**Product**
A six-axis palletizing robot arm on its own pedestal, with a gripper for finned heat-exchanger coils.

**Who needs it and why**
- A rental firm lets handling robots to coil factories. They work two shifts, get knocked, and move to a new site several times a year.
- Customers want coils lifted off a line and stacked without bent fins.

**Volume and cost**
- 480 a year
- Build cost under €30,000 each, without the controller

**Performance**
- Payload 80 kg at the tool flange, gripper included; load centre up to 150 mm in front of the flange and 100 mm off its axis
- Reach 2,061 mm to the wrist centre, all the way round the pedestal
- First three axes at least 120 deg/s, wrist axes at least 200 deg/s
- Coil frame placed within ±0.5 mm

**The coil**
- Up to 20 kg and 1,000 mm high, centre 500 mm below its top
- Top frame 30 to 40 mm thick and 70 mm high; fins lie 7 mm behind the frame on both faces
- Held at full turning speed, and not dropped if air or power fails

**Site**
- Robot base 1,000 mm above the floor, to suit existing conveyors
- Foot within 800 × 800 mm, on ordinary, uneven concrete
- Total mass under 900 kg, for the firm's lifting gear
- IP54

**Hard use**
- Any motor can be changed on site without dismantling the arm
- Position references survive six months unplugged
- End stops on the first three axes withstand full drive torque

**Must connect to**
- Tools: ISO 9409-1-80-6-M8
- Existing controller cabinet: 200 V motor supply, 4.5 kW mean
- Air: 5 bar, Rc 3/8

The designer's answer:

**What full stretch asks of the shoulder**

The worst static case is the arm straight out with 80 kg. The load centre lies 325 mm beyond the bend axis and 100 mm aside, so 340 mm from it. I set the shoulder 145 mm ahead of the swivel, the lower arm at 870, the elbow offset at 210 and the forearm at 1,025. Reach is 145 + 870 + √(1,025² + 210²) = 2,061 mm.

The load then hangs 2.26 m from the shoulder: 80 × 9.81 × 2.26 = 1.77 kN m. I estimate the moving groups at 138 kg (lower arm), 69 (elbow), 29 (forearm) and 15 (wrist). At 0.44, 0.92, 1.47 and 2.0 m they add 1.93, so the shoulder needs 3.70 kN m. A 4.4 kW motor through a 159:1 cycloidal reducer gives 28.4 × 159 × 0.85 = 3.84. That is only 4% more, too little to settle it on estimated masses without a balancer.

A parallel link would keep the elbow motor down at the shoulder, but it adds bearings and limits how far the arm folds back. I put the motor on the elbow axis. The elbow needs about 1.46 kN m and gets 15 × 125.21 × 0.85 = 1.60, 9% more.

**Keeping weight out of the wrist**

Two 5.5 kg motors at the wrist would add 11 × 9.81 × 1.05 = 113 N m at the elbow and use up most of its margin. So all three wrist motors sit over the elbow. Roll goes through a hollow reducer. Inside it a 37.8 mm tube drives the bend, and a 25 mm shaft inside the tube drives the twist. Mitre gears turn both drives at the wrist centre, and a spur pair in the fork's cheek carries the twist past the bend axis.

The shaft is 838 mm long and turns at up to 2,400 rpm. A plain 25 mm bar of that length whirls near 4,300, so it needs no steady bearing. Splined ends let shaft and tube slide in from behind.

The 80 kg load puts 267 N m on the bend axis; gripper and coil together put about 275. The drive gives 395. The twist sees 78 N m from the rated load and about 145 from gripper and coil, against 245. With the load centre that far out, the roll reducer's bearings carry about 1.15 kN m of tilt, of 1.76 allowed.

**Iron below, aluminium beyond**

At 480 a year, a sand-casting pattern pays and a die for pieces this large doesn't. Base, head and lower arm are ductile iron, cored to save mass; the lower arm's walls are mostly 9 to 12 mm. Elbow housing, roll nose, forearm and wrist fork are A356, because iron weighs 2.6 times as much just where shoulder and elbow each have only 0.14 kN m to spare. The forearm is a 122 mm tube with 8 mm walls. Its root sees about 850 N m, and with a section modulus of 76,700 mm³ that is 11 MPa at rest.

Casting asks for 1.2° of draft, stock on machined faces, and openings for the cores. Two 80 mm core holes in the lower arm get sheet covers.

The pedestal is welded from tube, lighter than a solid column. Its legs are 101.6 mm square, but its rails only 76.2 mm high: a jaw swung down at the front passes about 10 mm over the lower ones, and would strike full-height rails 15 mm deep. A little farther down the other jaw would meet a leg, so the controller is set with a keep-out zone round the pedestal. Its top is faced, drilled and reamed as a loose plate and then welded along the outside only, so no mill has to take the whole pedestal. Eight anchor holes and four tapped M20 holes for levelling screws deal with uneven concrete, over a bed of grout that averages 25 mm.

**Where the cost aim bites**

Ground teeth would give the least play, but grinding thirteen kinds of gear is expensive. I turn, hob or mill them from 16MnCr5, case harden and tumble them, and grind only the seats. Shims set the mitre gears. The price is backlash: about 20 mrad collects ahead of the twist's 41:1 reducer, leaving 0.49 mrad, or 0.2 mm at a coil held 400 mm off the axis. Reducers, servo motors and linear guides are bought.

**Past a full circle, and still a stop**

A fixed stop would take its own width out of the swivel's turn. Instead, a dog under the head throws a loose lever over to either side, so the head passes 180° both ways. The reducer's 4.9 kN m peak puts 24 kN on the dog at 205 mm. The lever raises that to 41 kN on a polyurethane block; over 90 × 28 mm of contact that is 16 MPa. The motor could give 71 × 98/30 × 34.86 × 0.85 = 6.9 kN m, so the controller must cap its torque. The shoulder's buffers take 9.6 kN m / 0.24 m = 40 kN, or 14 MPa on 60 mm discs; the stretched arm's weight can add 3.7 kN m, making 55 kN and 20 MPa. The elbow's 4.0 kN m puts 25 kN on the side of a 40 mm buffer; the 1.46 kN m of weight beyond it can make that 34 kN.

**Holding a coil without touching it hard**

Suction can't hold fins, and a single moving jaw leaves no clearance on the fixed side. Both jaws move 25 mm, from a 74 mm gap between pads. The inner one, with an 80 mm cylinder, closes to its stop and becomes the datum. The outer one, with a 63 mm cylinder, presses the coil against it with 1,559 N at 5 bar. This takes frames from 24 to 49 mm.

A steel lip reaches 6.7 mm under the frame on each side. A lower pad, 8 mm prouder than the frame pad, steadies the fins. The jaws are bent from 6.35 mm aluminium sheet, and each runs on four ball blocks along the beam, so the cylinders only push.

At full swivel speed and reach, a hanging coil sees 2.97² × 2.46 = 21.7 m/s², or 2.2 g. The datum jaw leaves its stop at (2,513 − 1,559) N / an estimated 29.5 kg of coil and jaws, or 3.3 g. I expect the coil to start swinging between its pads at about 3.1 g, which needs a trial.

**Fourteen lines through a turning joint**

Thirteen cables and an air hose rise through the hollow swivel. A slack turn in the base spreads the twist over at least 1.1 m, about 165° a metre. Most of them then follow the outside of the lower arm in a corrugated conduit, where they can be reached without opening a casting. The forearm is full of shafts, so the gripper's two lines run outside it in coils.

**Building and mending it**

Assembly goes upward: pedestal, base, swivel reducer, head, shoulder, lower arm, elbow, forearm. The mitre sleeve with its bearings is built on the bench and slides in from the front; tube and shaft follow from behind. Fork, harness and gripper come last.

Each motor comes off after its plugs and four screws, bringing its pinion or input gear with it. Its brake goes too, and a makeshift prop could let the arm fall on the fitter. So every motor change in the manual begins with arm and gripper hung in taut slings; with the full load they weigh 138 + 69 + 29 + 15 + 80 = 331 kg, and the firm's lifting gear takes the whole robot. Pins and a gauge reset the zeros. The encoder battery comes out on its own small cover with the sockets still plugged in.

**Check against the brief**

- Payload 80 kg: not shown; at rest at full stretch the drives have 4% in hand at the shoulder and 9% at the elbow on estimated masses. Weighed parts must confirm both, or larger motors follow, with a larger reducer at the elbow, whose 1.6 kN m rating is used up; to be tested in motion.
- Reach and full circle: met, 2,061 mm and ±180°.
- Speeds: met; the slowest are 140 deg/s (shoulder) and 230 deg/s (roll and bend), with every motor under 4,000 rpm when its axis moves alone. With all three wrist axes at full speed the twist motor would need about 4,100, so the controller must slow it slightly.
- Placing within ±0.5 mm: to be tested; the twist gears alone can take 0.2, and the other axes' play must be added up first.
- Coil sizes: the jaws' travel covers frames of 30 to 40 mm. The lips clear the fins by only 0.3 mm before the pads compress or wear, and the steady pads press 1 mm into them (14 − 6 − 7). Unbent fins aren't shown: lips and pads must be resized, then tested.
- Holding at speed, and on loss of air or power: to be tested. Double-solenoid valves keep their position, an inlet check valve traps the air, and the lips back up the friction. A hose torn off behind that valve would still free a jaw, so each cylinder's closing port has its own pilot-operated check valve, which only pressure in the opening line releases. Its hand vent keeps a jaw from snapping shut on a fitter once the hoses are off; the manual has both vents pressed first, with the coil set down.
- Base height and foot: met; the foot is 700 × 700. The pedestal is 975 mm high, as the 25 mm of grout that levels it would lift a full 1,000 to 1,025. The anchors' pull on ordinary concrete is still to be worked out.
- Mass: met on an estimate of 794 kg; to be weighed.
- IP54: to be tested.
- Motor change on site: met only with arm and gripper hung in slings first.
- Six months unplugged: to be tested; a fresh 5 Ah pack lasts over 208 days if the encoders draw under 1 mA, as I expect.
- End stops: not shown for full drive torque; what pads and buffers bear must be checked against the forces above, then tested. They don't absorb a full-speed crash, after which their pieces are renewed. An arm that runs on past them could strike someone, so all three need parts that crush once to halt it with 80 kg at full speed. That need is missed. By the masses above, the swivel then carries about 730 kg m² × 2.97² / 2 = 3.2 kJ, while 41 kN over its pad's whole 30 mm takes only 1.2; whether such parts fit and leave the swivel its full circle, and what range they cost the shoulder and elbow, must be checked.
- Two shifts, knocks and moves: not shown; reducer, gear and casting life must be calculated.
- Tool flange and air inlet: met; six M8 on an 80 mm circle, and Rc 3/8.
- Supply: 200 V met; the 4.5 kW mean is to be tested on a real cycle.
- Cost: not costed; quotes must settle it. Sand castings, unground teeth, the welded pedestal and bought drives serve it.

Two more weak spots stay open. The conduit's shoulder loop tightens to a radius of about one and a half diameters when the arm leans fully back, so the conduit is a wear part. The 12 mm lead inside then bends to about 5.5 diameters, where moving cable usually wants 7.5, so the loop must be widened. And the three motor-plate screws over the elbow's neck hold by friction with an estimated margin of only about 30% in motion, to be recalculated with weighed masses.

The model that follows doesn't yet have the parts that crush at the end stops. They hold up its release, as people could be hurt without them.

design.py (build123d, millimetres) builds the pieces and their assembly, and ends with product, the parts list, where each made piece names the folder of its shop programs. Part 1 of 5:

FILE: design.py
"""Six-axis handling robot, 80 kg payload and 2061 mm reach, on its pedestal, with a coil gripper.

Each link has its origin on its own axis, x forward, y to the robot's left and z up, as it stands with
the lower arm upright and the forearm level. Turned and bought pieces lie along z.
"""

import math
from collections import defaultdict, namedtuple
from functools import cache, wraps
from itertools import cycle

from build123d import *


# ---------------------------------------------------------------- axes
SHOULDER_X, SHOULDER_Z = 145, 540
LOWER_ARM, ELBOW_OFFSET, FOREARM, WRIST = 870, 210, 1025, 175
Joint = namedtuple("Joint", "pose low high speed")  # degrees from the home position; degrees a second
AXES = {
    "swivel": Joint(-35, -180, 180, 170),
    "shoulder": Joint(-5, -90, 135, 140),
    "elbow": Joint(-31, -80, 206, 160),  # against the lower arm; -170 to 251 against the horizon
    "roll": Joint(0, -360, 360, 230),
    "bend": Joint(64, -125, 125, 230),
    "twist": Joint(57, -360, 360, 350),
}

# ---------------------------------------------------------------- shop standards
DRAFT, STOCK, LEAD_IN = 1.2, 4, 0.5
EDGE_BREAK, RIM_LENGTH = 1, 80  # the chamfer on castings and plasma-cut plates, whose outlines stray by almost as much; the shortest outline that takes it
CHAMFER_ASIDE = 0.7  # the chamfer mill's point runs this far outside the edge
PLAY = 0.04  # off the shaft, at spigots and sliding seats
TIGHT = 0.08  # on the shaft, at press fits
SEAT = 0.012  # tightness of a bearing's ring: m5, N7. Two such seats take 0.018 of the bearing's play
WARM_SEAT = 0.03  # of the outer ring in the forearm's aluminium, which is warmed to take it; it is still tight at 70 C, and its bearing loses 0.029 of play
SHIM = 0.5  # behind each mitre gear, or behind its cartridge; picked from 0.3 to 0.7 to set its play
PITCH = {3: 0.5, 4: 0.7, 5: 0.8, 6: 1, 8: 1.25, 10: 1.5, 12: 1.75, 20: 2.5}
CLEAR = {3: 3.4, 4: 4.5, 5: 5.5, 6: 6.6, 8: 9, 10: 11, 12: 13.5, 20: 22}
CAP_HEAD = {3: (5.5, 2.5), 4: (7, 3), 5: (8.5, 4), 6: (10, 5), 8: (13, 6), 10: (16, 8), 12: (18, 10), 20: (30, 17)}  # ISO 4762: head, key
SUNK_HEAD = {4: (8.96, 2.5), 6: (13.44, 4)}  # ISO 10642: head, key
# Beside a round dowel or a spigot stands a diamond pin. Its lands lie across the line to that mate, so it clocks the piece and lets their distance stray
Diamond = namedtuple("Diamond", "d length shank tight play land")
BASE_PIN, PLATE_PIN, ELBOW_PIN = Diamond(12, 40, 18, 0.05, 0.06, 2), Diamond(6, 20, 9, 0.035, PLAY, 1), Diamond(10, 30, 14, 0.035, PLAY, 1.6)  # by 0.16, 0.11 and 0.11 either way
PINION_PIN, TOOL_PIN = Diamond(6, 16, 7, 0.035, PLAY, 1), Diamond(6, 26, 6, 0.035, PLAY, 1)  # by 0.11
THIN, SHEET, PLATE, THICK = 1.52, 3.04, 4.76, 6.35  # 16 and 11 gauge, 3/16 and 1/4 inch


def polar(radius, *angles):
    return [(radius * math.cos(math.radians(a)), radius * math.sin(math.radians(a))) for a in angles]


def circle_of(count, diameter, first=0):
    return polar(diameter / 2, *(first + 360 * k / count for k in range(count)))


def corners(u, v, about=(0, 0)):
    return [(about[0] + a * u, about[1] + b * v) for a, b in ((1, 1), (-1, 1), (-1, -1), (1, -1))]


# ---------------------------------------------------------------- pedestal
PEDESTAL_W = 500
GROUT_T = 25  # on average, under the floor plate; it isn't drawn, and the concrete lies this far below z = 0
PEDESTAL_H = 1000 - GROUT_T
TUBE, TUBE_WALL, TUBE_R = 101.6, 6.35, 8
RAIL_H = 76.2  # lower than the legs are wide, so that a jaw swung down at the front passes over the lower rails
TOP_T, TOP_STOCK = 29, 31.75  # faced, tapped and reamed before it is welded on, as the whole pedestal is too tall for the mill
WELD_BEVEL = 5  # under the top's edge, over each leg; the weld that fills it flush isn't drawn
TOP_HOLE, HATCH_D, HATCH_SCREWS = 256, 292, circle_of(6, 276, 15)  # to reach the swivel reducer's screws
FLOOR_W, FLOOR_T, ANCHORS = 700, 19.05, corners(305, 305) + corners(305, 100)
LEVELLERS = corners(220, 305)  # M20, to level the pedestal before it is grouted
LEG_AT = (PEDESTAL_W - TUBE) / 2
LEG_L, RAIL_L = PEDESTAL_H - TOP_T - FLOOR_T, PEDESTAL_W - 2 * TUBE
LEG_VENT, RAIL_VENT = 540, 150  # for welding
PANEL_W, PANEL_H, PANEL_Z = 400, 295, 677
PANEL_HOLES = corners(97, 125, (43, 0))

# ---------------------------------------------------------------- base
BASE_W, FOOT_T, DRUM_W, DRUM_H, BASE_RING, BASE_H = 455, 32, 350, 160, 362, 190
BASE_BOLTS, BOLT_SEAT = corners(115, 192.5) + corners(200, 160), 30
BASE_DOWELS = [(195, 195), (-195, -195)]
BOX_BACK, BOX_W, BOX_H, TUNNEL_Z = -378, 286, 215, 141  # connector box, and the ceiling of its way to the drum
BOX_SCREWS = corners(130, 96) + [(0, 96), (0, -96), (130, 0), (-130, 0)]
MAIN_POWER_AT, POWER_AT, SIGNAL_AT, USER_AT, AIR_AT = (92, -22), (34, -22), (-22, -46), (-80, -52), (96, 66)  # on the connector plate
BOARD_AT, BOARD_W, BOARD_H, BOARD_T, STANDOFF = (22, 59), 100, 46, 1.6, 12
BOARD_HOLES = corners(45, 18)
BOARD_PLUGS = {"controller": (14, 0), "battery": (-45, 5), "spare": (-45, -5), **{axis: (30 - 16 * (k % 3), 17 - 34 * (k // 3)) for k, axis in enumerate(AXES)}}
BATTERY_AT, BATTERY_W, BATTERY_H, BATTERY_SCREWS = (-76, 40), 34, 24, [(27, 0), (-27, 0)]
BATTERY_OPENING, BATTERY_COVER, BATTERY_COVER_SCREWS = corners(35, 30), corners(46, 41), corners(40, 35)
FOAM_T, FOAM_GAP = 3, 2
BOX_WALL, HARNESS_SCREWS, EARTH_AT, HARNESS_CLAMP = -260, [(30, 0), (-30, 0)], (80, 0), (-190, 104)
Socket = namedtuple("Socket", "at flange screws cutout height")
SOCKETS = {**{name: Socket(at, (43, 140), corners(16, 65), (35, 112), 29) for name, at in (("Main power", MAIN_POWER_AT), ("Power", POWER_AT))},
           "Encoder": Socket(SIGNAL_AT, (43, 80), corners(16, 35), (35, 52), 29), "User": Socket(USER_AT, (46, 46), corners(17.5, 17.5), (34, 34), 22)}

# ---------------------------------------------------------------- end stops
# Each is met 1 to 3 degrees past its axis's range. It bears the drive's peak and an overrun at teaching speed; after a blow at full speed its pieces are renewed.
Buffer = namedtuple("Buffer", "d height stud length")
END_BUFFER, SIDE_BUFFER = Buffer(60, 25, 10, 16), Buffer(40, 20, 8, 10)  # the second is struck on its side, and lies in an open pocket
# The swivel's stop is a lever on the connector box. The head's dog throws it over to either side, so that the swivel gets past 180 degrees both ways.
LEVER_X, LEVER_Z, LEVER_T, LEVER_L, LEVER_HUB, LEVER_TIP, LEVER_SWING = -335, 220, 28, 143, 48, 26, 17
LEVER_BORE, LEVER_PIN, LEVER_BOSS_Z = 28, 25, BOX_H - 23
LEVER_TAPER = math.degrees(math.asin((LEVER_HUB - LEVER_TIP) / 2 / LEVER_L))
# The lever's flank lands flat on a polyurethane pad: 41 kN and 16 MPa at the drive's peak. Nothing of the base stands in the pad's stroke
STOP_PAD_L, STOP_PAD_H, STOP_PAD_T, STOP_PLATE_T, STOP_PAD_AT, STOP_LUG_T, STOP_PAD_SCREWS = 90, 30, 30, 10, 75, 46, [(28, 0), (-28, 0)]
STOP_LUG_Z = LEVER_Z + LEVER_T + 2
STOP_SEATS = [Plane(Pos(LEVER_X, 0) * Rot(0, 0, side * (LEVER_SWING - LEVER_TAPER)) * Pos(STOP_PAD_AT, side * (LEVER_HUB / 2 + STOP_PAD_T + STOP_PLATE_T), LEVER_Z + LEVER_T / 2) * Rot(side * 90, 0, 0))
              for side in (1, -1)]
# The elbow's stop is a horn on its housing, which meets a buffer on each side of a boss on the lower arm
HORN, HORN_Y, HORN_BOSS, HORN_BOSS_Y = (10, 34), -152, (241, 286.5), -138  # from and to, in degrees about the elbow
HORN_BUFFERS, HORN_BUFFER_Y = polar(160, HORN_BOSS[0] + 6, HORN_BOSS[1] - 4.5), -156

# ---------------------------------------------------------------- drives (insides
Motor = namedtuple("Motor", "name square pilot circle screw flange stator brake encoder shaft shaft_l key end_screw rated peak plug grams")
MAIN_MOTOR = Motor("4.4 kW", 180, 114.3, 200, 12, 18, 172, 54, 40, 35, 79, 10, 12, 28.4, 71, 58, 23000)
ELBOW_MOTOR = Motor("2.4 kW", 130, 110, 145, 8, 12, 128, 40, 32, 24, 55, 8, 8, 15, 38, 40, 11000)
WRIST_MOTOR = Motor("1.7 kW", 100, 95, 115, 6, 10, 116, 36, 30, 19, 40, 6, 6, 5.4, 14.7, 23, 5500)
KEYWAY = {4: 1.8, 5: 2.3, 6: 2.8, 8: 3.3, 10: 3.3}  # DIN 6885: depth in the hub, by the key's width
KEY_SLIP = 0.07  # D10: the keyway of a hub that slides over a bought shaft's key. Its end screw clamps it, so the play isn't backlash
SHAFT_SHOULDER = 5  # from the motor's flange

# A reducer's z = 0 is the face of its case flange that lies on the housing; -z goes into the housing.
Reducer = namedtuple("Reducer", "name ratio rated flange flange_t spigot rear front_d front screw screws carrier span pilot out_screw outs bore grams")
SWIVEL_MOTOR_ANGLE = 112
SWIVEL = Reducer("hollow cycloidal reducer 200C", 34.86, 1960, 352, 22, 296, 26, 306, 58, 12, circle_of(16, 328, 11.25), 260, (-30, 70), 256,
                 12, polar(116, *(SWIVEL_MOTOR_ANGLE + 37.5 + 285 * k / 11 for k in range(12))), 104, 52000)
SHOULDER = Reducer("cycloidal reducer 500N", 159, 4900, 325, 28, 276, 70, 276, 48, 12, circle_of(16, 300, 11.25), 244, (-68, 58), 240,
                   12, [p for a in (90, 210, 330) for p in polar(106, a - 26, a - 13, a, a + 13, a + 26) + polar(80, a - 10, a + 10)], 58, 52000)
ELBOW = Reducer("cycloidal reducer 160N", 125.21, 1600, 238, 22, 200, 55, 200, 35, 10, circle_of(12, 219, 15), 174, (-53, 43), 170,
                12, [p for a in (30, 150, 270) for p in polar(73, a - 20, a, a + 20) + polar(50, a - 14, a + 14)], 42, 22100)
ROLL = Reducer("hollow cycloidal reducer 50C", 32.54, 490, 222, 18, 182, 24, 170, 34, 8, circle_of(12, 204, 15), 150, (-22, 42), 110,
               10, circle_of(8, 86, 22.5), 84, 12000)
BEND = Reducer("cycloidal reducer 42N", 40, 412, 164, 14, 130, 32, 124, 17, 6, circle_of(12, 147, 15), 104, (-38, 16), 68,
               8, polar(43, *(a + 19 * (k - 2.5) for a in (90, 270) for k in range(6))), 36, 6000)
TWIST = Reducer("cycloidal reducer 25N", 41, 245, 134, 12, 108, 31, 108, 12.5, 5, circle_of(12, 121, 15), 94, (-30, 16), 92,
                6, circle_of(12, 65, 15), 28, 3400)
# By friction alone the elbow's screws carry 7900 N m and the bend's 1850, against peaks of 4000 and 1030; a pin clocks each.
CARRIER_DOWELS = {ELBOW.name: (ELBOW_PIN.d, polar(68, 90)), BEND.name: (8, polar(43, 162))}
EFFICIENCY = 0.85

# The flanks are tumbled after hardening, not ground. Their play takes 0.22 of growth, run-out and centre error, and 0.27 at the swivel
Pair = namedtuple("Pair", "module pinion wheel play", defaults=[0.08])  # the play comes off each tooth
SWIVEL_PAIR, ROLL_PAIR, BEND_PAIR, TWIST_PAIR, CHEEK_PAIR = Pair(2, 30, 98, 0.1), Pair(1.25, 30, 90), Pair(1.5, 33, 71), Pair(1.5, 39, 65), Pair(2.5, 34, 34)
PRESSURE_ANGLE = 20
MITRE_PLAY, SPLINE_PLAY = 0.05, 0.03  # off each tooth; with all its meshes the twist has 1.7 arcmin of play, and the bend 0.7
Spline = namedtuple("Spline", "module teeth")
TUBE_SPLINE, SHAFT_SPLINE, SPLINE_ANGLE = Spline(0.7, 52), Spline(0.7, 34), 25  # involute, side fit, with the angle of a gear hob
Mitre = namedtuple("Mitre", "module teeth face")
BEND_MITRE, TWIST_MITRE = Mitre(2.5, 24, 9), Mitre(2.5, 16, 8)


def centres(pair):
    return pair.module * (pair.pinion + pair.wheel) / 2


# ---------------------------------------------------------------- turning head (z from the base's underside)
HEAD_Z, PLATE_TOP, PAD_TOP, DECK_Z = 255, 283, 322, 338
PAD_X, PAD_Y, PAD_Z = 105, 235, 292
SWIVEL_MOTOR_AT, SWIVEL_SEAT = polar(centres(SWIVEL_PAIR), SWIVEL_MOTOR_ANGLE)[0], 400
CENTRE_GEAR_Z, CHAMBER_D, CHAMBER_TOP = 290, 208, 322  # the gear chamber, as machined
CHAMBER_CORE = CHAMBER_D - 2 * STOCK
CENTRE_GEAR_SCREWS = circle_of(6, 85)
SLEEVE_D, SLEEVE_BORE, SLEEVE_NOSE = 60, 52, 8
BUSH_H, BUSH_R, BUSH_FLANGE, BUSH_SCREWS = 22, 12, 7, circle_of(4, 94, 45)
HOUSING_D, SHOULDER_SEAT, SHOULDER_MOTOR_SEAT = 336, -100, 12
STOP_R, STOP_Y, FRONT_STOP, REAR_STOP_Z = 240, -62, 156, 523
GUIDE_Y, GUIDE_SCREWS = -256, [(-PAD_X, -200), (-PAD_X, -183), (-20, -200)]  # clear of the transport pad's threads
FIXTURE_HOLES = corners(160, 165) + corners(205, 112)  # hold the casting on the mill
GUIDE_CLAMP = (-100, 440)

# ---------------------------------------------------------------- lower arm
LOW_HUB_D, TOP_HUB_D, ARM_W, ARM_WALL, DISH_D = 336, 254, 208, 9, 280
ARM_PARTING, LOW_HUB_Y, TOP_HUB_Y, ARM_INNER = -172, -152, -123, -158
DISH_Y, TOP_FACE, LOW_FACE, HIGH_FACE = -192, -186, -240, -272
LOW_SEATS, TOP_SEATS = -179, -168  # under the screw heads
CORE_HOLES, CORE_HOLE_D, CORE_COVER_SCREWS = (330, 600), 80, circle_of(4, 104, 45)
CLAMP_PLATES = ((LOW_FACE, 218, 5), (HIGH_FACE, 560, -70))  # face, height, the saddle's place on the plate
CLAMP_W, CLAMP_H, CLAMP_SCREWS = 162, 196, corners(66, 44)
CONDUIT_D, SADDLE_W, SADDLE_SPAN, SADDLE_NIP = 44, 30, 72, 1

# ---------------------------------------------------------------- elbow (x along the roll axis, which lies ELBOW_OFFSET up)
LOBE_D, ELBOW_SEAT, ELBOW_MOTOR_SEAT, SHROUD_Y = 242, -85, 6, 62
MOTOR_FACE, CASE_BACK, CASE_FRONT, ROLL_SEAT, NOSE_END, BARREL_D = 80, 100, 198, 212, 300, 230
CASE_Y, CASE_LOW, CASE_TOP = 132, -80, 148
GUSSET_X, GUSSET_EDGE = (101, 125), [(50, 84), (114, 136)]  # on each side of the neck, a gusset carries the gear case's floor out to its side wall
WRIST_MOTORS = {"roll": polar(centres(ROLL_PAIR), 90)[0], "bend": polar(centres(BEND_PAIR), -20)[0], "twist": polar(centres(TWIST_PAIR), 200)[0]}
PLATE_FOOT_SCREWS = [(15 * k, -72) for k in (-1, 0, 1)]  # over the neck, where the forearm's load shears the plate's sealed joint
PLATE_SCREWS = [*PLATE_FOOT_SCREWS, (120, 42), (-120, 42), (64, 136), (-64, 136), (95, 91), (-95, 91)]
PLATE_DOWELS = [(121, -2), (-121, -2)]
SIDE_PAD_Y, SIDE_PAD_X, TOP_PAD_X, TOP_PAD_Z = 136, 150, 120, 154
TWIST_GEAR_X, BEND_GEAR_X, ROLL_GEAR_X, ROLL_INPUT_X = 106, 130, 158, 172
ROLL_GEAR_SCREWS = circle_of(6, 72)
PLATE_BORE, RETAINER_SCREWS = 40, circle_of(4, 59, 45)  # behind and round the drive shaft's bearing
CASE_WALL, PINION_SEAT = 183, 186  # the inside of the gear case's front wall, as cast and under the pinion bracket
PINION_BRACKET_T, PINION_BRACKET_SCREWS, PINION_BRACKET_DOWELS = 7.94, [(10, 104), (-10, 104)], [(51, 89), (-51, 89)]
BRACKET_Y, BRACKET_Z, BRACKET_CLAMP, BRACKET_SLOPE = -326, 190, (180, 88), 35
WEB_CLAMP = (276, -204)

# ---------------------------------------------------------------- forearm and wrist
SPINDLE_FLOOR, SPINDLE_BORE, FOREARM_ROOT, ROOT_D, ROOT_T = 323, 112, 415, 156, 18
ROOT_SPIGOT = SPINDLE_BORE - 0.1
ROOT_ANGLES = [a + b for a in (45, 135, 225, 315) for b in (-11, 11)]
ROOT_SCREWS, ROOT_SEATS, ROOT_DOWEL = polar(70, *ROOT_ANGLES), polar(86.5, *ROOT_ANGLES), (0, -68)
FOREARM_R, FOREARM_WALL = 61, 8
NECK = [(840, 61, 61, 2), (865, 60, 59, 2.1), (890, 55, 49, 2.4), (915, 48, 39, 2.8), (940, 45, 38, 3), (965, 44, 38, 3), (990, 44, 38, 3)]  # x, half width, half height, fullness
KNUCKLE_D, KNUCKLE_Y, KNUCKLE_BORE, KNUCKLE_CORE, CAP_X = 104, 46, 65, 56, 40
SUPPORT_Y, SUPPORT_SEAL, SUPPORT_BEARING = 48, 62, 33.5  # the knuckle's left face, its seal's bore, and the floor of its bearing's seat
SLEEVE_BEARINGS, CARTRIDGE_END, SLEEVE_END = (36, 76), 85, 100  # behind the wrist centre
SLEEVE_RING = SLEEVE_BEARINGS[1] + 7 + SHIM
CARTRIDGE_SEAL, CARTRIDGE_SEAL_D = 52, 55  # the floor and the bore of the seat for the lip seal round the mitre sleeve
LOCK_AT, LOCK_SEAT, LOCK_L, LOCK_TIP = 67, 42, 12, 1.5  # two cone-point screws that hold the cartridge: behind the wrist centre, and from the axis
SHAFT_BEARINGS, SHAFT_END, SHAFT_KEY, MITRE_SEAL = (30, 60), 88, 79, 51  # on a mitre shaft, from its apex
SHAFT_D, DRIVE_D, SHAFT_BAR, DRIVE_TUBE, DRIVE_WALL = 17, 25, 25.4, 38.1, 3.175
Race = namedtuple("Race", "bore d width x seat")  # a hardened, plunge-ground ring for a seal's lip, and the bore that takes the seal
TUBE_RACE, SHAFT_RACE, MITRE_RACE, LIP_W = Race(38, 43, 20, 250, 55), Race(DRIVE_D, 30, 17, 128, 42), Race(SHAFT_D, 20, 20, SHAFT_BEARINGS[0] + 10, 30), 7
FORK_GAP, CHEEK_GAP, RING_D, BEND_SEAT, CHEEK_D, CHEEK_Y, CHEEK_FLOOR = KNUCKLE_Y + 3, SUPPORT_Y + 3, 166, -84, 118, 92, 64
CROSS_X, TWIST_SEAT, TWIST_HOUSING_D = centres(CHEEK_PAIR), 144, 136
HOUSING_PILOT, HOUSING_CIRCLE = 46, 57
HOUSING_SCREWS, HOUSING_JACKS = circle_of(4, HOUSING_CIRCLE, 45), circle_of(2, HOUSING_CIRCLE)
GASKET_T, GASKET_GAP, COVER_T, COVER_H = 0.8, 0.65, 5, 13
CHEEK_SCREWS = polar(53, 90, 150, 210, 270) + [(CROSS_X + u, v) for u, v in polar(53, 90, 30, -30, -90)]
FOREARM_PADS, FOREARM_PAD_Z, FOREARM_PAD_SCREWS = (630, 830), 63, [(0, 15), (0, -15)]  # for the user's equipment
FOREARM_PAD_FLOOR = 46  # a boss inside the tube under each of the pads' holes keeps it blind

# ---------------------------------------------------------------- zero references, for setting the encoders
# Swivel, shoulder, elbow and bend take a pin through reamed holes in both links; roll and twist take a gauge in a groove of each.
HOME_PIN, WRIST_PIN, HOME_GROOVE = 8, 6, 8
SWIVEL_HOME, SHOULDER_HOME, BEND_HOME = (-205, 85), (175, -20), (-53, 0)
ELBOW_HOME_R, ELBOW_HOME = 168, -65  # the elbow is pinned at this angle, the other axes at 0

# ---------------------------------------------------------------- gripper (z from the flange face, x along the beam)
FLANGE_D, FLANGE_BORE, FLANGE_SCREWS, FLANGE_DOWELS = 100, 50, circle_of(6, 80), {8: (0, -40), 6: (0, 42)}
ADAPTER_T, BEAM_W, BEAM_H, BEAM_WALL, BEAM_R, BEAM_SPAN, BEAM_MITRE, BEAM_ACCESS = 12, 127, 63.5, 7.94, 9.5, (-45, 610), 30, 18
# It is made for coils of up to 20 kg, with their centre 500 below their top; the 80 kg are the arm's rating at its flange.
# The inner jaw has the larger cylinder and closes to its stop, as the datum. The outer jaw presses the coil against it.
# Each jaw has a pad on the coil's top frame, a lip under that frame, and a steady pad far down on the fins, which lie 7 behind the frame.
GRIP_X, JAW_GAP, JAW_STROKE, JAW_T, JAW_R, JAW_BACK, JAW_END = 400, 74, 25, THICK, 10, 198, 522  # jaws
Pad = namedtuple("Pad", "z height t")
JAW_PAD, STEADY_PAD, JAW_PAD_W = Pad(196, 72, 6), Pad(496, 40, 14), 160
WINDOW_Z, WINDOW_L, WINDOW_W = 362, 206, 120  # lightens the jaw between its pads
LIP, LIP_L, LIP_Z, LIP_SCREWS = 12.7, 150, 240, [(55, 0), (-55, 0)]
# Each jaw runs on four blocks, on a profile rail of size 20 on each side of the beam; a block takes 4 kN at most, of its 27
GUIDE_RAIL_L, GUIDE_RAIL_Y, GUIDE_RAIL_SEAT, GUIDE_RAIL_SCREWS = 420, BEAM_W / 2 - 0.5, 9, [(60 * k, 0) for k in range(-3, 4)]
BLOCK_L, BLOCK_W, BLOCK_H, BLOCKS, BLOCK_SCREWS = 77.5, 44, 30, (89, 169), corners(18, 16)
Ram = namedtuple("Ram", "bore width length grams")
DATUM_CYLINDER, CLAMP_CYLINDER = Ram(80, 96, 79, 2300), Ram(63, 76, 74, 1750)  # ISO 21287
CYLINDERS, CYLINDER_X, CYLINDER_Z, CYLINDER_FOOT, ROD_D = {"jaw 1": DATUM_CYLINDER, "jaw 2": CLAMP_CYLINDER}, 42, 56, 6, 20
CYLINDER_PORTS, FITTING_H, FITTING_L, PILOT_H = ((12, 9), (62, -9)), 12, 20, 28  # a push-in tee on the port that opens the jaw, a pilot-operated check valve on the one that closes it
JAW_SCREWS, VALVE_X, VALVE_SCREWS = corners(28, 13), 275, [(45, 0), (-45, 0)]

# ---------------------------------------------------------------- harness
Lead = namedtuple("Lead", "d sleeve conduit")  # with its place in the bundle through the swivel, and in or beside the conduit
LEADS = {
    "swivel power": Lead(14, (-7.5, 15), None), "swivel encoder": Lead(6, (-18.5, 9.5), None),
    "shoulder power": Lead(14, (8.5, 14.5), None), "shoulder encoder": Lead(6, (19, 8), None),
    "elbow power": Lead(12, (0, 2), (0.5, 11)), "elbow encoder": Lead(6, (11.5, 2), (11, 9)),
    "roll power": Lead(10, (7, -17.5), (-0.5, -12)), "roll encoder": Lead(6, (-5.5, -8), (-2, -2)),
    "bend power": Lead(10, (-15.5, -11), (-10.5, -6)), "bend encoder": Lead(6, (6.5, -7.5), (5, 1.5)),
    "twist power": Lead(10, (16.5, -9), (10, -7)), "twist encoder": Lead(6, (21, 0), (14, 1.5)),
    "user": Lead(10, (-5.5, -18), (-6, 30)), "air": Lead(10, (-13, 1), (-11, 6)),
}
GROMMET_L, GROMMET_RIM, GROMMET_NIP = 12, 4, 0.6
# A slack turn in the base leaves 1.1 to 1.3 m of every lead free between saddle and grommet: the swivel twists them by 170 degrees a metre at most, of their 180.
SLACK_TURN = [(-113, -7, 88), (-69, -50, 112), (-29, -99, 109), (36, -111, 94), (93, -89, 70), (127, -40, 43), (130, 24, 29),
              (102, 82, 27), (52, 125, 27), (-15, 134, 27), (-85, 110, 26), (-98, 38, 26), (-61, -7, 48), (-15, -14, 91)]
# The conduit's two loops, by their middle lines along the lower arm. Each is 60 longer than its saddles ever stand apart.
SHOULDER_LOOP = [(-172, -297, -92), (-107, -337, -89), (-55, -362, -57), (-15, -361, -4), (5, -330, 56), (3, -279, 124)]
ELBOW_LOOP = [(-16, -302, 592), (-76, -326, 677), (-88, -333, 754), (-54, -322, 828), (15, -307, 866), (101, -301, 863)]
ARM_TIE, TIE_T, TAPE_L, TAPE_D = (0, LOW_FACE - 39, 345), 3, 76, CONDUIT_D + 2
JUNCTION_W, JUNCTION_H, JUNCTION_SCREWS = 76, 50, [(0, 30), (0, -30)]  # the user's box on the elbow
GLAND_AT, GLAND_H, GLAND_L = 17, 24, 18


# ================================================================ planes, named for the way they look
def top(z, x=0, y=0):
    return Plane((x, y, z), x_dir=(1, 0, 0), z_dir=(0, 0, 1))


def under(z, x=0, y=0):
    return Plane((x, y, z), x_dir=(1, 0, 0), z_dir=(0, 0, -1))


def right(y, x=0, z=0):
    return Plane((x, y, z), x_dir=(1, 0, 0), z_dir=(0, -1, 0))


def left(y, x=0, z=0):
    return Plane((x, y, z), x_dir=(1, 0, 0), z_dir=(0, 1, 0))


def front(x, y=0, z=0):
    return Plane((x, y, z), x_dir=(0, 1, 0), z_dir=(1, 0, 0))


def back(x, y=0, z=0):
    return Plane((x, y, z), x_dir=(0, -1, 0), z_dir=(-1, 0, 0))


def flipped(points):
    """A hole pattern as the mating face has it."""
    return [(u, -v) for u, v in points]


def shifted(plane, point):
    return Plane(plane.location * Pos(*point))


def behind(plane, thickness):
    """The other face of a wall."""
    return Plane(plane.offset(-thickness).location * Rot(180, 0, 0))


# ================================================================ features
Cut = namedtuple("Cut", "kind plane points d depth more")
CENTRE = ((0, 0),)
RISING = (Align.CENTER, Align.CENTER, Align.MIN)
_cuts = []


def piece(build):
    """Builds a piece once, and keeps the list of its machined features with it."""
    kept = {}

    @wraps(build)
    def built(*sizes):
        if repr(sizes) not in kept:
            _cuts.append([])
            kept[repr(sizes)] = part = build(*sizes)
            part.cuts = _cuts.pop()
        return kept[repr(sizes)]

    return built


def note(kind, plane=Plane.XY, points=CENTRE, d=0, depth=0, **more):
    _cuts[-1].append(Cut(kind, plane, list(points), d, depth, more))


def spun(profile):
    """A solid of revolution about z through (diameter, z) points."""
    with BuildPart() as solid:
        with BuildSketch(Plane.XZ):
            Polygon(*[(d / 2, z) for d, z in profile], align=None)
        revolve(axis=Axis.Z)
    return solid.part


def sink(plane, points, profile):
    tool = spun(profile)
    add([plane.location * Pos(*p) * tool for p in points], mode=Mode.SUBTRACT)


def faced(plane, d, points=CENTRE, cored=0, stock=STOCK + 4):
    """A round seat: takes the casting's stock off down to the plane."""
    note("faced", plane, points, d, stock, cored=cored)
    sink(plane, points, [(0, 0), (d, 0), (d, stock), (0, stock)])


def skimmed(plane, length, width, points=CENTRE, stock=STOCK + 4):
    """A flat pad that is open at its sides."""
    note("skimmed", plane, points, 0, stock, size=(length, width))
    with Locations(*[plane.location * Pos(*p) for p in points]):
        Box(length, width, stock, align=RISING, mode=Mode.SUBTRACT)


def rims(*planes, holes=False, size=EDGE_BREAK):
    """Chamfers the outlines of the faces that lie in the planes, and their larger holes if asked."""
    found = []
    for plane in planes:
        for face in faces().filter_by(plane).filter_by(lambda f: plane.contains(f.center(), 0.001)):
            for k, wire in enumerate([face.outer_wire(), *(face.inner_wires() if holes else [])]):
                if wire.length > RIM_LENGTH:
                    seen = plane.location.inverse() * wire
                    note("rim", plane, depth=size, outline=seen, run=seen, hole=k > 0)
                    found += wire.edges()
    chamfer(found, size)


def rim_along(plane, shape, above=-math.inf):
    """The same chamfer along a given outline, or its upper part, for a face whose own edge runs out into the cast skin or a wall."""
    whole = shape.face().outer_wire()
    run = Wire([e for e in whole.edges() if e.center().Y > above])
    note("rim", plane, depth=EDGE_BREAK, outline=whole, run=run, hole=False)
    inward = Vector(0, 0, 1).cross(run % 0)
    inward *= math.copysign(1, -inward.dot(run @ 0))
    section = Wire.make_polygon([run @ 0 + (inward * u + (0, 0, v)) * EDGE_BREAK for u, v in ((1.2, 0.2), (-0.7, -1.7), (-2.6, 0.2))])
    add(plane.location * Solid.sweep(Face(section), run), mode=Mode.SUBTRACT)


def bevelled(plane, shape, size):
    """A weld's groove along the two sides of a rounded square that lie farthest out. Its ends run out in the mill's cone."""
    whole = shape.face().outer_wire()
    run, path = (Wire(wire.edges().sort_by_distance((0, 0, 0))[-3:]) for wire in (whole, whole.offset_2d(CHAMFER_ASIDE)))
    note("rim", plane, depth=size, outline=whole, run=run, hole=False)
    mouth = plane.location * Face(path.offset_2d(size + CHAMFER_ASIDE))
    extrude(mouth, amount=size + CHAMFER_ASIDE / 2, dir=-plane.z_dir, taper=45, mode=Mode.SUBTRACT)


def bored(plane, d, depth, points=CENTRE, cored=0, fit=False, above=0):
    """A flat-bottomed bore. A fit is H7 and has a lead-in, unless it starts below the surface."""
    lead = LEAD_IN if fit and not above else 0
    note("bored", plane, points, d, depth, cored=cored, fit=fit, above=above, lead=lead)
    mouth = [(d, -lead), (d + 2 * lead, 0)] if lead else [(d, above)]
    sink(plane, points, [(0, -depth), (d, -depth), *mouth, (0, above)])


def drill_point(d):
    return d / 2 / math.tan(math.radians(59))


def drilled(plane, points, d, depth, reamed=False):
    note("reamed" if reamed else "drilled", plane, points, d, depth)
    pilot, end = (d - 0.2, depth + 2) if reamed else (d, depth)
    step = [(pilot, -depth), (d, -depth)] if reamed else []
    sink(plane, points, [(0, -end - drill_point(pilot)), (pilot, -end), *step, (d, 0), (0, 0)])


def tapped(plane, points, size, depth, pitch=None, run_out=3):
    pitch = pitch or PITCH[size]
    core, end = round(size - pitch + 0.01, 1), depth + run_out * pitch
    note("tapped", plane, points, size, depth, pitch=pitch, core=core, end=end)
    sink(plane, points, [(0, -end - drill_point(core)), (core, -end), (core, -depth), (size, -depth), (size, 0), (0, 0)])


def countersunk(plane, points, size, depth):
    hole, head = CLEAR[size], SUNK_HEAD[size][0]
    note("drilled", plane, points, hole, depth, countersink=head)
    sink(plane, points, [(0, -depth), (hole, -depth), (hole, (hole - head) / 2), (head, 0), (0, 0)])


def grease_port(plane, through, spot=0):
    """M10 x 1 for a DIN 908 plug, drilled on into the gear chamber."""
    if spot:
        faced(plane, 20, stock=spot)
    drilled(plane, CENTRE, 9, through)
    tapped(plane, CENTRE, 10, 11, pitch=1)


def buffer_pockets(floor, points):
    faced(floor, SIDE_BUFFER.d + 0.4, points, stock=SIDE_BUFFER.height + STOCK)
    tapped(floor, points, SIDE_BUFFER.stud, SIDE_BUFFER.length + 3.5)


def steps(start, *lands):
    """The (diameter, z) outline of a shaft or bore, from its lands (diameter, up to z)."""
    points = []
    for d, end in lands:
        points += [(d, start), (d, end)]
        start = end
    return points


def chamfered(points, side):
    """Breaks the square outer corners of a shaft's (side 1) or a bore's (side -1) outline."""
    ends = [(points[0][0] - 9 * side, points[0][1]), *points, (points[-1][0] - 9 * side, points[-1][1])]
    out = []
    for (d0, z0), (d, z), (d1, z1) in zip(ends, ends[1:], ends[2:]):
        if z0 == z and d1 == d and (d - d0) * side > 3 * LEAD_IN:
            out += [(d - 2 * LEAD_IN * side, z), (d, z + LEAD_IN)]
        elif d0 == d and z1 == z and (d - d1) * side > 3 * LEAD_IN:
            out += [(d, z - LEAD_IN), (d - 2 * LEAD_IN * side, z)]
        else:
            out.append((d, z))
    return out


def turned(outside, inside=None):
    outside, inside = chamfered(outside, 1), chamfered(inside, -1) if inside else []
    note("turned", outside=outside, inside=inside)
    add(spun(outside + (inside[::-1] or [(0, outside[-1][1]), (0, outside[0][1])])))


def grooved(d, root, start, end, ramp=False):
    """A turned groove in the shaft or bore of diameter d. With a ramp, its far flank rises at 45 degrees."""
    note("groove", d=d, root=root, span=(start, end), ramp=ramp)
    add(spun([(root, start), (root, end), (2 * d - root, end + ramp * (d - root)), (2 * d - root, start)]), mode=Mode.SUBTRACT)


def bell_mouth(d, radius):
    """Rounds the mouth of a turned bore at z = 0."""
    note("mouth", d=d, depth=radius)
    with BuildSketch(Plane.XZ) as corner:
        Rectangle(d / 2 + radius, radius, align=Align.MIN)
        with Locations((d / 2 + radius, radius)):
            Circle(radius, mode=Mode.SUBTRACT)
    revolve(corner.sketch, Axis.Z, mode=Mode.SUBTRACT)


def keyway(bore, key, start, end, slip=0):
    reach, width = bore / 2 + KEYWAY[key], key + slip
    note("keyway", d=width, reach=reach, span=(start, end))
    with Locations((reach / 2, 0, start)):
        Box(reach, width, end - start, align=RISING, mode=Mode.SUBTRACT)


def slotted(plane, length, width, depth):
    """A round-ended slot or pocket along the plane's x."""
    note("slot", plane, CENTRE, width, depth, length=length)
    with BuildSketch(plane) as slot:
        SlotOverall(length, width)
    extrude(slot.sketch, amount=-depth, mode=Mode.SUBTRACT)


def flank(radius, z, turn=0):
    """The plane that touches a shaft at that radius, its x along the shaft."""
    return Plane(Rot(0, 0, turn) * Plane((radius, 0, z), x_dir=(0, 0, 1), z_dir=(1, 0, 0)).location)


def gap_flank(module, teeth, radius, play, angle=PRESSURE_ANGLE):
    """The point at that radius on the involute flank of a tooth gap that lies about +x."""
    pressure, pitch_r = math.radians(angle), module * teeth / 2
    roll = math.acos(min(pitch_r * math.cos(pressure) / radius, 1))
    half = (math.pi * module / 2 + play) / (2 * pitch_r) + math.tan(roll) - roll - math.tan(pressure) + pressure
    return radius * math.cos(half), radius * math.sin(half)


def spur_teeth(module, teeth, start, end, play, angle=PRESSURE_ANGLE):
    note("teeth", module=module, teeth=teeth, span=(start, end), angle=angle, play=play)
    side = [gap_flank(module, teeth, module * (teeth / 2 + k), play, angle) for k in (-1.25, 0, 1.05)]
    with BuildSketch() as gap:
        with BuildLine():
            ThreePointArc(*side)
            ThreePointArc(*flipped(side))
            Line(side[0], flipped(side)[0])
            Polyline(side[2], (side[2][0] + module, 0), flipped(side)[2])
        make_face()
    with BuildSketch(Plane.XY.offset(start)) as gaps:
        with PolarLocations(0, teeth, start_angle=180 / teeth):
            add(gap.sketch)
    extrude(gaps.sketch, amount=end - start, dir=(0, 0, 1), mode=Mode.SUBTRACT)


def spline_bore(spline):
    return round(spline.module * (spline.teeth - 1.5), 2)


def spline_flanks(spline):
    """The flanks of a splined bore, one after another round it, each as three points."""
    side = [gap_flank(*spline, spline.module * (spline.teeth / 2 + k), 0, SPLINE_ANGLE) for k in (-0.85, 0, 1.2)]
    return [[(Rot(0, 0, 360 * (k + 0.5) / spline.teeth) * Pos(p)).position for p in points] for k in range(spline.teeth) for points in (flipped(side)[::-1], side)]


def inner_spline(spline, start, end):
    note("spline", spline=spline, span=(start, end))
    flanks = spline_flanks(spline)
    with BuildSketch(Plane.XY.offset(start)) as bore:
        with BuildLine():
            for points, following in zip(flanks, flanks[1:] + flanks[:1]):
                ThreePointArc(*points)
                Line(points[2], following[0])
        make_face()
    extrude(bore.sketch, amount=end - start, dir=(0, 0, 1), mode=Mode.SUBTRACT)


def cone_point(mitre, along, above):
    """(diameter, z) of a point that lies along the pitch cone from the apex, and above it by so many local modules."""
    height = above * 2 * along / (mitre.teeth * math.sqrt(2))
    return math.sqrt(2) * (along + height), (along - height) / math.sqrt(2)


def cone_length(mitre):
    return mitre.module * mitre.teeth / math.sqrt(2)


def mitre_crown(mitre):
    """The blank of a mitre gear whose apex is the origin: a land at the toe, the face cone and the back cone."""
    length = cone_length(mitre)
    return [cone_point(mitre, length - mitre.face + 0.6, 1), cone_point(mitre, length, 1), cone_point(mitre, length, -1.6)]


def mitre_dish(mitre, floor):
    d, z = cone_point(mitre, cone_length(mitre) - mitre.face, 1)
    return [(d - 2 * (depth - z), depth) for depth in (mitre_crown(mitre)[0][1], floor)]


def mitre_gap(mitre, size=1.0):
    """The outline of one round-bottomed tooth gap on the back cone, scaled about the apex."""
    m, virtual = mitre.module, mitre.teeth * math.sqrt(2)
    side = [gap_flank(m, virtual, m * (virtual / 2 + k), MITRE_PLAY) for k in (1.2, 0.8, 0.4, 0, -0.35, -0.65)]
    foot, half = m * (virtual / 2 - 0.85), side[-1][1]
    side += [(foot - 0.8 * half * math.sin(t), half * math.cos(t)) for t in map(math.radians, (0, 30, 60))]
    outline = side + [(foot - 0.8 * half, 0)] + flipped(side)[::-1]
    length = cone_length(mitre)
    return [Vector(u / math.sqrt(2), v, (2 * length - u) / math.sqrt(2)) * size for u, v in outline]


def mitre_teeth(mitre):
    note("mitre", under(0), mitre=mitre)
    ends = [mitre_gap(mitre, size) for size in (0.45, 1.35)]
    gap = Solid.make_loft([Wire([Edge.make_spline(p), Edge.make_line(p[-1], p[0])]) for p in ends], ruled=True)
    with PolarLocations(0, mitre.teeth, start_angle=180 / mitre.teeth):
        add(gap, mode=Mode.SUBTRACT)


def outline(points, radius=0, holes=()):
    """A flat outline with rounded corners; holes are (diameter, points)."""
    with BuildSketch() as shape:
        Polygon(*points, align=None)
        if radius:
            fillet(shape.vertices(), radius)
        for d, at in holes:
            with Locations(*at):
                Circle(d / 2, mode=Mode.SUBTRACT)
    return shape.sketch


def oblong(u0, u1, v0, v1, radius=0, holes=()):
    return outline([(u0, v0), (u1, v0), (u1, v1), (u0, v1)], radius, holes)


def disc(d, at=(0, 0), holes=()):
    with BuildSketch() as shape:
        with Locations(at):
            Circle(d / 2)
        for hole, points in holes:
            with Locations(*points):
                Circle(hole / 2, mode=Mode.SUBTRACT)
    return shape.sketch


def belt(a, a_d, b, b_d):
    """Two discs and the tangents between them."""
    way = math.degrees(math.atan2(b[1] - a[1], b[0] - a[0]))
    spread = math.degrees(math.acos((a_d - b_d) / 2 / math.dist(a, b)))
    first = [(a[0] + u, a[1] + v) for u, v in polar(a_d / 2, way + spread, way + 180, way - spread)]
    second = [(b[0] + u, b[1] + v) for u, v in polar(b_d / 2, way - spread, way, way + spread)]
    with BuildSketch() as shape:
        with BuildLine():
            ThreePointArc(*first)
            Line(first[2], second[0])
            ThreePointArc(*second)
            Line(second[2], first[0])
        make_face()
    return shape.sketch


def prism(plane, shape, height, mode=Mode.ADD):
    extrude(plane.location * shape, amount=height, dir=plane.z_dir, mode=mode)


def drafted(plane, shape, up, down=0, edge=0):
    """A casting's body: the shape, drawn from the parting plane both ways with draft, its far edges rounded."""
    face = (plane.location * shape).face()
    with BuildPart() as solid:
        for height, way in ((up, plane.z_dir), (down, -plane.z_dir)):
            if height:
                half = Solid.extrude_taper(face if face.normal_at().dot(way) > 0 else -face, way * height, DRAFT)
                end = half.faces().sort_by(Axis((0, 0, 0), way))[-1]
                add(half.fillet(edge, end.edges()) if edge else half)
    return solid.part


def ridged(u0, u1, reach):
    """A slab from u0 to u1 seen on edge, which thins with the draft to each side of the parting v = 0."""
    lean = reach * math.tan(math.radians(DRAFT))
    return outline([(u0, 0), (u0 + lean, -reach), (u1 - lean, -reach), (u1, 0), (u1 - lean, reach), (u0 + lean, reach)])


def lying_boss(plane, *sections):
    """A round boss through (diameter, z) sections, with its axis in the parting. Its ends have draft along the plane's x."""
    (first, start), (last, end) = sections[0], sections[-1]
    rise = last / 2 * math.tan(math.radians(DRAFT))
    with BuildPart() as boss:
        add(spun([(0, start - 9), (first, start - 9), *sections, (last, end + 9), (0, end + 9)]))
        prism(Plane.ZX.offset(-last), ridged(start - rise, end + rise, last), 2 * last, Mode.INTERSECT)
    return plane.location * boss.part


Bend = namedtuple("Bend", "angle radius low high")


def folded(thickness, *run):
    """Sheet metal from legs and the bends between them. Each leg is drawn from its bend's end, x = 0, onward."""
    note("sheet", depth=thickness, run=run)
    at = Location()
    for item in run:
        if isinstance(item, Bend):
            height = item.radius + thickness if item.angle > 0 else -item.radius
            section = at * Plane.YZ.location * oblong(item.low, item.high, 0, thickness)
            hinge = Axis((0, 0, height), (0, -item.angle, 0)).located(at)
            revolve(section.face(), hinge, abs(item.angle))
            at = at * Pos(0, 0, height) * Rot(0, -item.angle, 0) * Pos(0, 0, -height)
        else:
            prism(Plane(at), item, thickness)
            at = at * Pos(item.bounding_box().max.X, 0, 0)


# ================================================================ castings: outer body, cored room, then the machined piece
@cache
def base_outside():
    half = BASE_W / 2
    with BuildPart() as body:
        with BuildSketch(mode=Mode.PRIVATE) as foot:
            Rectangle(BASE_W - 40, BASE_W - 40)
            with Locations(*corners(half - 75, half - 55)):
                RectangleRounded(150, 110, 18)
            fillet([v for v in foot.vertices() if abs(max(abs(v.X), abs(v.Y)) - half + 20) < 0.01], 1.9)
        add(drafted(top(-STOCK), foot.sketch, FOOT_T + STOCK, edge=4))
        add(drafted(top(-STOCK), outline(corners(DRUM_W / 2, DRUM_W / 2), 78), DRUM_H + STOCK, edge=22))
        add(drafted(top(-STOCK), disc(BASE_RING), BASE_H + 2 * STOCK))
        add(drafted(top(-STOCK), oblong(-300, -100, 2 - BOX_W / 2, BOX_W / 2 - 2), DRUM_H, edge=10))
        add(drafted(top(-STOCK), oblong(BOX_BACK - 6, -236, -BOX_W / 2 - 2, BOX_W / 2 + 2, 5), BOX_H + STOCK, edge=3))
        add(drafted(top(BOX_H - 1, LEVER_X), disc(LEVER_HUB + 8), LEVER_Z - BOX_H + STOCK))
        for seat in STOP_SEATS:
            middle = seat.offset(-STOP_LUG_T / 2).origin
            lug = outline(corners(STOP_PAD_L / 2 + 9, STOP_LUG_T / 2 + 8), 10)
            add(drafted(Plane((middle.X, middle.Y, -STOCK), seat.x_dir), lug, STOP_LUG_Z + STOCK, edge=2))
        add(drafted(top(-STOCK), disc(40, SWIVEL_HOME), BOX_H + 3 + STOCK))
    return body.part


@cache
def base_room():
    with BuildPart() as room:
        add(spun([(0, -10), (318, -10), (318, 128), (SWIVEL.spigot - 8, 150), (SWIVEL.spigot - 8, BASE_H + 10), (0, BASE_H + 10)]))
        prism(top(14), outline(corners(158, 158), 62), 130)
        prism(back(-60), oblong(-124, 124, 14, TUNNEL_Z, 14), 220)
        prism(back(BOX_WALL), oblong(-128, 128, 12, BOX_H - 12, 14), 97)
        prism(back(-340), oblong(-119, 119, 23, BOX_H - 23, 14), 55)
        prism(top(LEVER_BOSS_Z, LEVER_X), disc(LEVER_HUB + 8), 20, Mode.SUBTRACT)
    return room.part


CONNECTOR_FACE, HARNESS_FACE = back(BOX_BACK, 0, BOX_H / 2), back(BOX_WALL, 0, 162)

@piece
def make_base():
    with BuildPart() as base:
        add(base_outside())
        add(base_room(), mode=Mode.SUBTRACT)
        skimmed(under(0, -80), 630, BASE_W + 10, stock=STOCK)
        drilled(under(0), BASE_BOLTS, CLEAR[20], FOOT_T + 1)
        drilled(under(0), flipped(BASE_DOWELS), BASE_PIN.d, FOOT_T + 1, reamed=True)
        faced(top(BASE_H), BASE_RING + 10, cored=SWIVEL.spigot - 8, stock=STOCK)
        bored(top(BASE_H), SWIVEL.spigot, SWIVEL.rear + 2, cored=SWIVEL.spigot - 8, fit=True)
        tapped(top(BASE_H), SWIVEL.screws, SWIVEL.screw, 26)
        faced(top(BOLT_SEAT), 33, BASE_BOLTS, stock=3)
        faced(top(LEVER_Z, LEVER_X), LEVER_HUB + 12, stock=STOCK)
        bored(top(LEVER_Z, LEVER_X), LEVER_PIN, LEVER_Z - LEVER_BOSS_Z + 1, fit=True)
        for seat in STOP_SEATS:
            for side in (12, -STOP_LUG_T - 12):  # both faces of the lug
                slotted(Plane(seat.offset(side).origin + (0, 0, STOP_PAD_H / 2 + 2), seat.x_dir), STOP_PAD_L + 32, 24, STOP_PAD_H + 4)
            drilled(behind(seat, STOP_LUG_T), STOP_PAD_SCREWS, CLEAR[8], STOP_LUG_T + 1)
        faced(top(BOX_H), 36, [SWIVEL_HOME], stock=STOCK)
        drilled(top(BOX_H), [SWIVEL_HOME], HOME_PIN, 16, reamed=True)
        skimmed(CONNECTOR_FACE, BOX_W + 12, BOX_H + 12)
        tapped(CONNECTOR_FACE, BOX_SCREWS, 6, 13)
        tapped(HARNESS_FACE, [*HARNESS_SCREWS, EARTH_AT], 6, 11)
        rims(under(0), top(BASE_H), top(LEVER_Z))
        side = [(BOX_W / 2 + 2 - (z + STOCK) * math.tan(math.radians(DRAFT)), z - BOX_H / 2) for z in (0, BOX_H)]
        rim_along(CONNECTOR_FACE, outline(side + [(-u, v) for u, v in side[::-1]], 2))
    return base.part


def front_stop_seat(lift=0):
    """The face on the head's nose that carries the shoulder's forward buffer."""
    return Plane(Pos(SHOULDER_X, STOP_Y, SHOULDER_Z) * Rot(0, FRONT_STOP - 90, 0) * Pos(STOP_R, 0, lift))


DOG_SEAT, DOG_D, DOG_H, DOG_SOCKET = under(HEAD_Z + 30, 205), 30, 61, 28  # the socket, not the screw, takes the 24 kN of the drive's peak
REAR_STOP_SEAT = top(REAR_STOP_Z, SHOULDER_X - STOP_R + 5, STOP_Y)
SWIVEL_VENT, TOWER_CLIP = (left(SWIVEL_MOTOR_AT[1] + 90, SWIVEL_MOTOR_AT[0] + x, z) for x, z in ((-40, 344), (40, 372)))
SWIVEL_INLET = left(SWIVEL.flange / 2 - 1, 0, SWIVEL.flange_t / 2)  # in the reducer's case, so that fresh grease rises through it
SHOULDER_GREASE = left(SHOULDER_MOTOR_SEAT, SHOULDER_X, SHOULDER_Z + 112)


@cache
def head_outside():
    mx, my = SWIVEL_MOTOR_AT
    upright = Plane(Rot(0, 0, 90))
    nose = [(p.X, p.Z) for p in (front_stop_seat(STOCK).from_local_coords((u, 0)) for u in (38, -44))]
    with BuildPart() as body:
        prism(top(HEAD_Z - 10), outline([(-262, 0), (-240, -110), (-140, -226), (140, -226), (222, -120), (232, 0), (222, 120), (140, 226), (-140, 226), (-240, 110)], 60), 60)
        prism(Plane((-300, 0, 0), x_dir=(0, 0, 1), z_dir=(1, 0, 0)), ridged(HEAD_Z + 2, PLATE_TOP + 2, 240), 600, Mode.INTERSECT)
        # beam across the plate, with two transport pads at each end
        add(drafted(right(0), oblong(-128, 128, HEAD_Z + 6, PAD_TOP - 2, 10), PAD_Y - 6, PAD_Y - 6, edge=3))
        for x in (-PAD_X, PAD_X):
            add(drafted(right(0), oblong(x - 25, x + 25, HEAD_Z + 4, PAD_TOP + 8, 9), PAD_Y + 3, PAD_Y + 3))
        add(drafted(right(0), oblong(-42, 2, PAD_Z, PAD_TOP + 8, 8), PAD_Y - 14))
        add(lying_boss(upright, (300, HEAD_Z - 2.5), (300, PLATE_TOP - 8)))
        add(lying_boss(upright, (CHAMBER_D + 28, PLATE_TOP - 8), (CHAMBER_D + 28, DECK_Z)))
        # shoulder housing on its stand, with the two stop lugs
        add(drafted(right(0), outline([(36, PLATE_TOP - 12), (222, PLATE_TOP - 12), *nose, (268, 440), (30, 440)], 8), 96, 8, edge=4))
        add(drafted(right(0), disc(HOUSING_D + 4, (SHOULDER_X, SHOULDER_Z)), STOCK - SHOULDER_SEAT, SHOULDER_MOTOR_SEAT + STOCK, edge=3))
        add(drafted(right(0), outline([(-128, 494), (10, 452), (10, REAR_STOP_Z + 4), (-128, REAR_STOP_Z + 4)], 6), 97, 6, edge=3))
        add(drafted(right(0, SHOULDER_X, SHOULDER_Z), belt((150, -17), 48, SHOULDER_HOME, 28), 96, 6))
        add(drafted(right(0, DOG_SEAT.origin.X), oblong(-23, 23, PLATE_TOP - 10, 318, 8), 0, 26))
        for x in (48, 190):  # gussets under the shoulder motor
            with BuildSketch(right(0), mode=Mode.PRIVATE) as root:
                add(oblong(x - 10, x + 10, PLATE_TOP - 10, 410, 5))
            with BuildSketch(right(135), mode=Mode.PRIVATE) as tip:
                add(oblong(x - 7, x + 7, PLATE_TOP - 12, PLATE_TOP + 6, 5))
            loft([root.sketch.face(), tip.sketch.face()])
        add(drafted(right(0), oblong(mx - 97, mx + 97, PLATE_TOP - 14, SWIVEL_SEAT + 7, 14), 7, my + 92, edge=5))  # swivel motor's tower
        add(drafted(right(0), oblong(4, 60, SWIVEL_SEAT - 20, 462, 5), 6, 15))  # web from the tower to the housing
    return body.part


@cache
def head_room():
    mx, my = SWIVEL_MOTOR_AT
    with BuildPart() as room:
        add(spun([(0, 235), (CHAMBER_CORE, 235), (CHAMBER_CORE, CHAMBER_TOP - STOCK), (SLEEVE_BORE, CHAMBER_TOP - STOCK),
                  (SLEEVE_BORE, DECK_Z - 2), (SLEEVE_D + 4, DECK_Z - 2), (SLEEVE_D + 4, SWIVEL_SEAT + 12), (0, SWIVEL_SEAT + 12)]))
        with Locations((mx, my)):
            add(spun([(0, 269), (76, 269), (76, 330), (106, 330), (106, SWIVEL_SEAT + 12), (0, SWIVEL_SEAT + 12)]))
        prism(top(300, mx, my), oblong(-80, 80, -60, 78, 20), 66)
        prism(top(338, mx, my), oblong(-78, 0, -110, -40, 14), 26)
        add(right(0, SHOULDER_X, SHOULDER_Z).location * spun([(0, -24), (106, -24), (106, 20), (SHOULDER.spigot - 18, 20), (SHOULDER.spigot - 8, 25), (SHOULDER.spigot - 8, 112), (0, 112)]))
        prism(right(-10), outline([(54, 450), (54, 340), (140, 340), (140, 296), (204, 296), (212, 372), (232, 410), (232, 450)], 12), 52)
    return room.part


@piece
def make_head():
    mx, my = SWIVEL_MOTOR_AT
    carrier = under(BASE_H + SWIVEL.span[1])
    tower, ring, wall = top(SWIVEL_SEAT, mx, my), right(SHOULDER_SEAT, SHOULDER_X, SHOULDER_Z), left(SHOULDER_MOTOR_SEAT, SHOULDER_X, SHOULDER_Z)
    with BuildPart() as head:
        add(head_outside())
        add(head_room(), mode=Mode.SUBTRACT)
        faced(under(HEAD_Z), 310, cored=CHAMBER_CORE)
        bored(under(HEAD_Z), SWIVEL.pilot, carrier.origin.Z - HEAD_Z, cored=CHAMBER_CORE, fit=True)
        tapped(carrier, flipped(SWIVEL.outs), SWIVEL.out_screw, 24)
        bored(carrier, CHAMBER_D, CHAMBER_TOP - STOCK - carrier.origin.Z, cored=CHAMBER_CORE)
        bored(under(CHAMBER_TOP - STOCK), CHAMBER_D, STOCK, cored=SLEEVE_BORE)
        bored(under(CHAMBER_TOP), SLEEVE_D, DECK_Z - CHAMBER_TOP, cored=SLEEVE_BORE, fit=True)
        skimmed(shifted(tower, (0, 2)), 196, 186)
        faced(wall, 264, cored=106, stock=STOCK)
        for seat in (tower, wall):
            bored(seat, MAIN_MOTOR.pilot, 8, cored=106, fit=True)
            tapped(seat, circle_of(4, MAIN_MOTOR.circle, 45), MAIN_MOTOR.screw, 20)
        faced(ring, HOUSING_D + 10, cored=SHOULDER.spigot - 8, stock=STOCK)
        bored(ring, SHOULDER.spigot, 20, cored=SHOULDER.spigot - 8, fit=True)
        bored(ring.offset(-20), SHOULDER.spigot - 4, SHOULDER.rear - 17, cored=SHOULDER.spigot - 8)
        tapped(ring, SHOULDER.screws, SHOULDER.screw, 25)
        drilled(ring, [SHOULDER_HOME], HOME_PIN, 20, reamed=True)
        for pads in (right(-PAD_Y, 0, PAD_Z), left(PAD_Y, 0, PAD_Z)):
            skimmed(pads, 2 * PAD_X + 56, 76, stock=3)
            tapped(pads, corners(PAD_X, 14), 12, 20)
        skimmed(top(PAD_TOP, 0, -203), 2 * PAD_X + 60, 72)
        tapped(top(PAD_TOP), GUIDE_SCREWS, 8, 16)
        bored(DOG_SEAT.offset(DOG_SOCKET), DOG_D, DOG_SOCKET, fit=True, above=2)
        tapped(DOG_SEAT, CENTRE, 10, 23)
        drilled(under(HEAD_Z), flipped([SWIVEL_HOME]), HOME_PIN, PLATE_TOP - HEAD_Z + STOCK, reamed=True)
        drilled(under(HEAD_Z), FIXTURE_HOLES, CLEAR[6], PLATE_TOP - HEAD_Z + STOCK)
        for seat in (front_stop_seat(), REAR_STOP_SEAT):
            faced(seat, END_BUFFER.d + 2, stock=5)
            tapped(seat, CENTRE, END_BUFFER.stud, END_BUFFER.length + 3)
        grease_port(SWIVEL_VENT, 14, spot=3)
        faced(TOWER_CLIP, 54, stock=3)
        tapped(TOWER_CLIP, CENTRE, 5, 11)
        grease_port(SHOULDER_GREASE, 34)
        rims(under(HEAD_Z), ring, right(-PAD_Y), left(PAD_Y))
    return head.part


def saddle_holes(at, across):
    return [(at[0] + u, at[1] + v) for u, v in polar(SADDLE_SPAN / 2, across, across + 180)]


def arm_outline(inset=0):
    with BuildSketch() as shape:
        add(belt((0, 0), LOW_HUB_D - 2 * inset, (0, 235), 150 - 2 * inset))
        add(belt((0, LOWER_ARM), TOP_HUB_D - 2 * inset, (0, 620), 186 - 2 * inset))
        add(oblong(inset - ARM_W / 2, ARM_W / 2 - inset, 0, LOWER_ARM))
        fillet([v for v in shape.vertices() if abs(abs(v.X) - ARM_W / 2 + inset) < 0.01], 260 + inset)
    return shape.sketch


def arm_profile(inset=0):
    """The lower arm seen from the front, (y, z)."""
    outer = [(LOW_FACE + 34, -240), (LOW_FACE, 110), (LOW_FACE, 352), (HIGH_FACE, 452), (HIGH_FACE, 782), (TOP_FACE, 848), (TOP_FACE, 1060)]
    return outline([(y + inset, z - inset * (z > 700)) for y, z in outer[::-1]] + [(-100, -240), (-100, 1060)], 24)


LOW_GREASE, TOP_GREASE = right(DISH_Y + 2, 0, -76), right(TOP_FACE + 2, 0, LOWER_ARM)
ARM_PAD_W, ARM_PADS = 28, ((-113, 208), (-108, 690), (170, -20), (120, 755))  # the rear two hold the casting on the mill; the front two take the zero pins
ARM_LUG = [(13, 198), (42, 198), (66, 268), (13, 268)]  # lands flat on a buffer past each end of the shoulder's range: 40 kN and 14 MPa at the drive's peak
SCOOP_W, SCOOP_Z = 112, 778  # lets the lowest screws of the elbow lie on the same face as the others
LUG_RIB = (-20, ARM_W, 209, 253)  # ties the lug to three walls
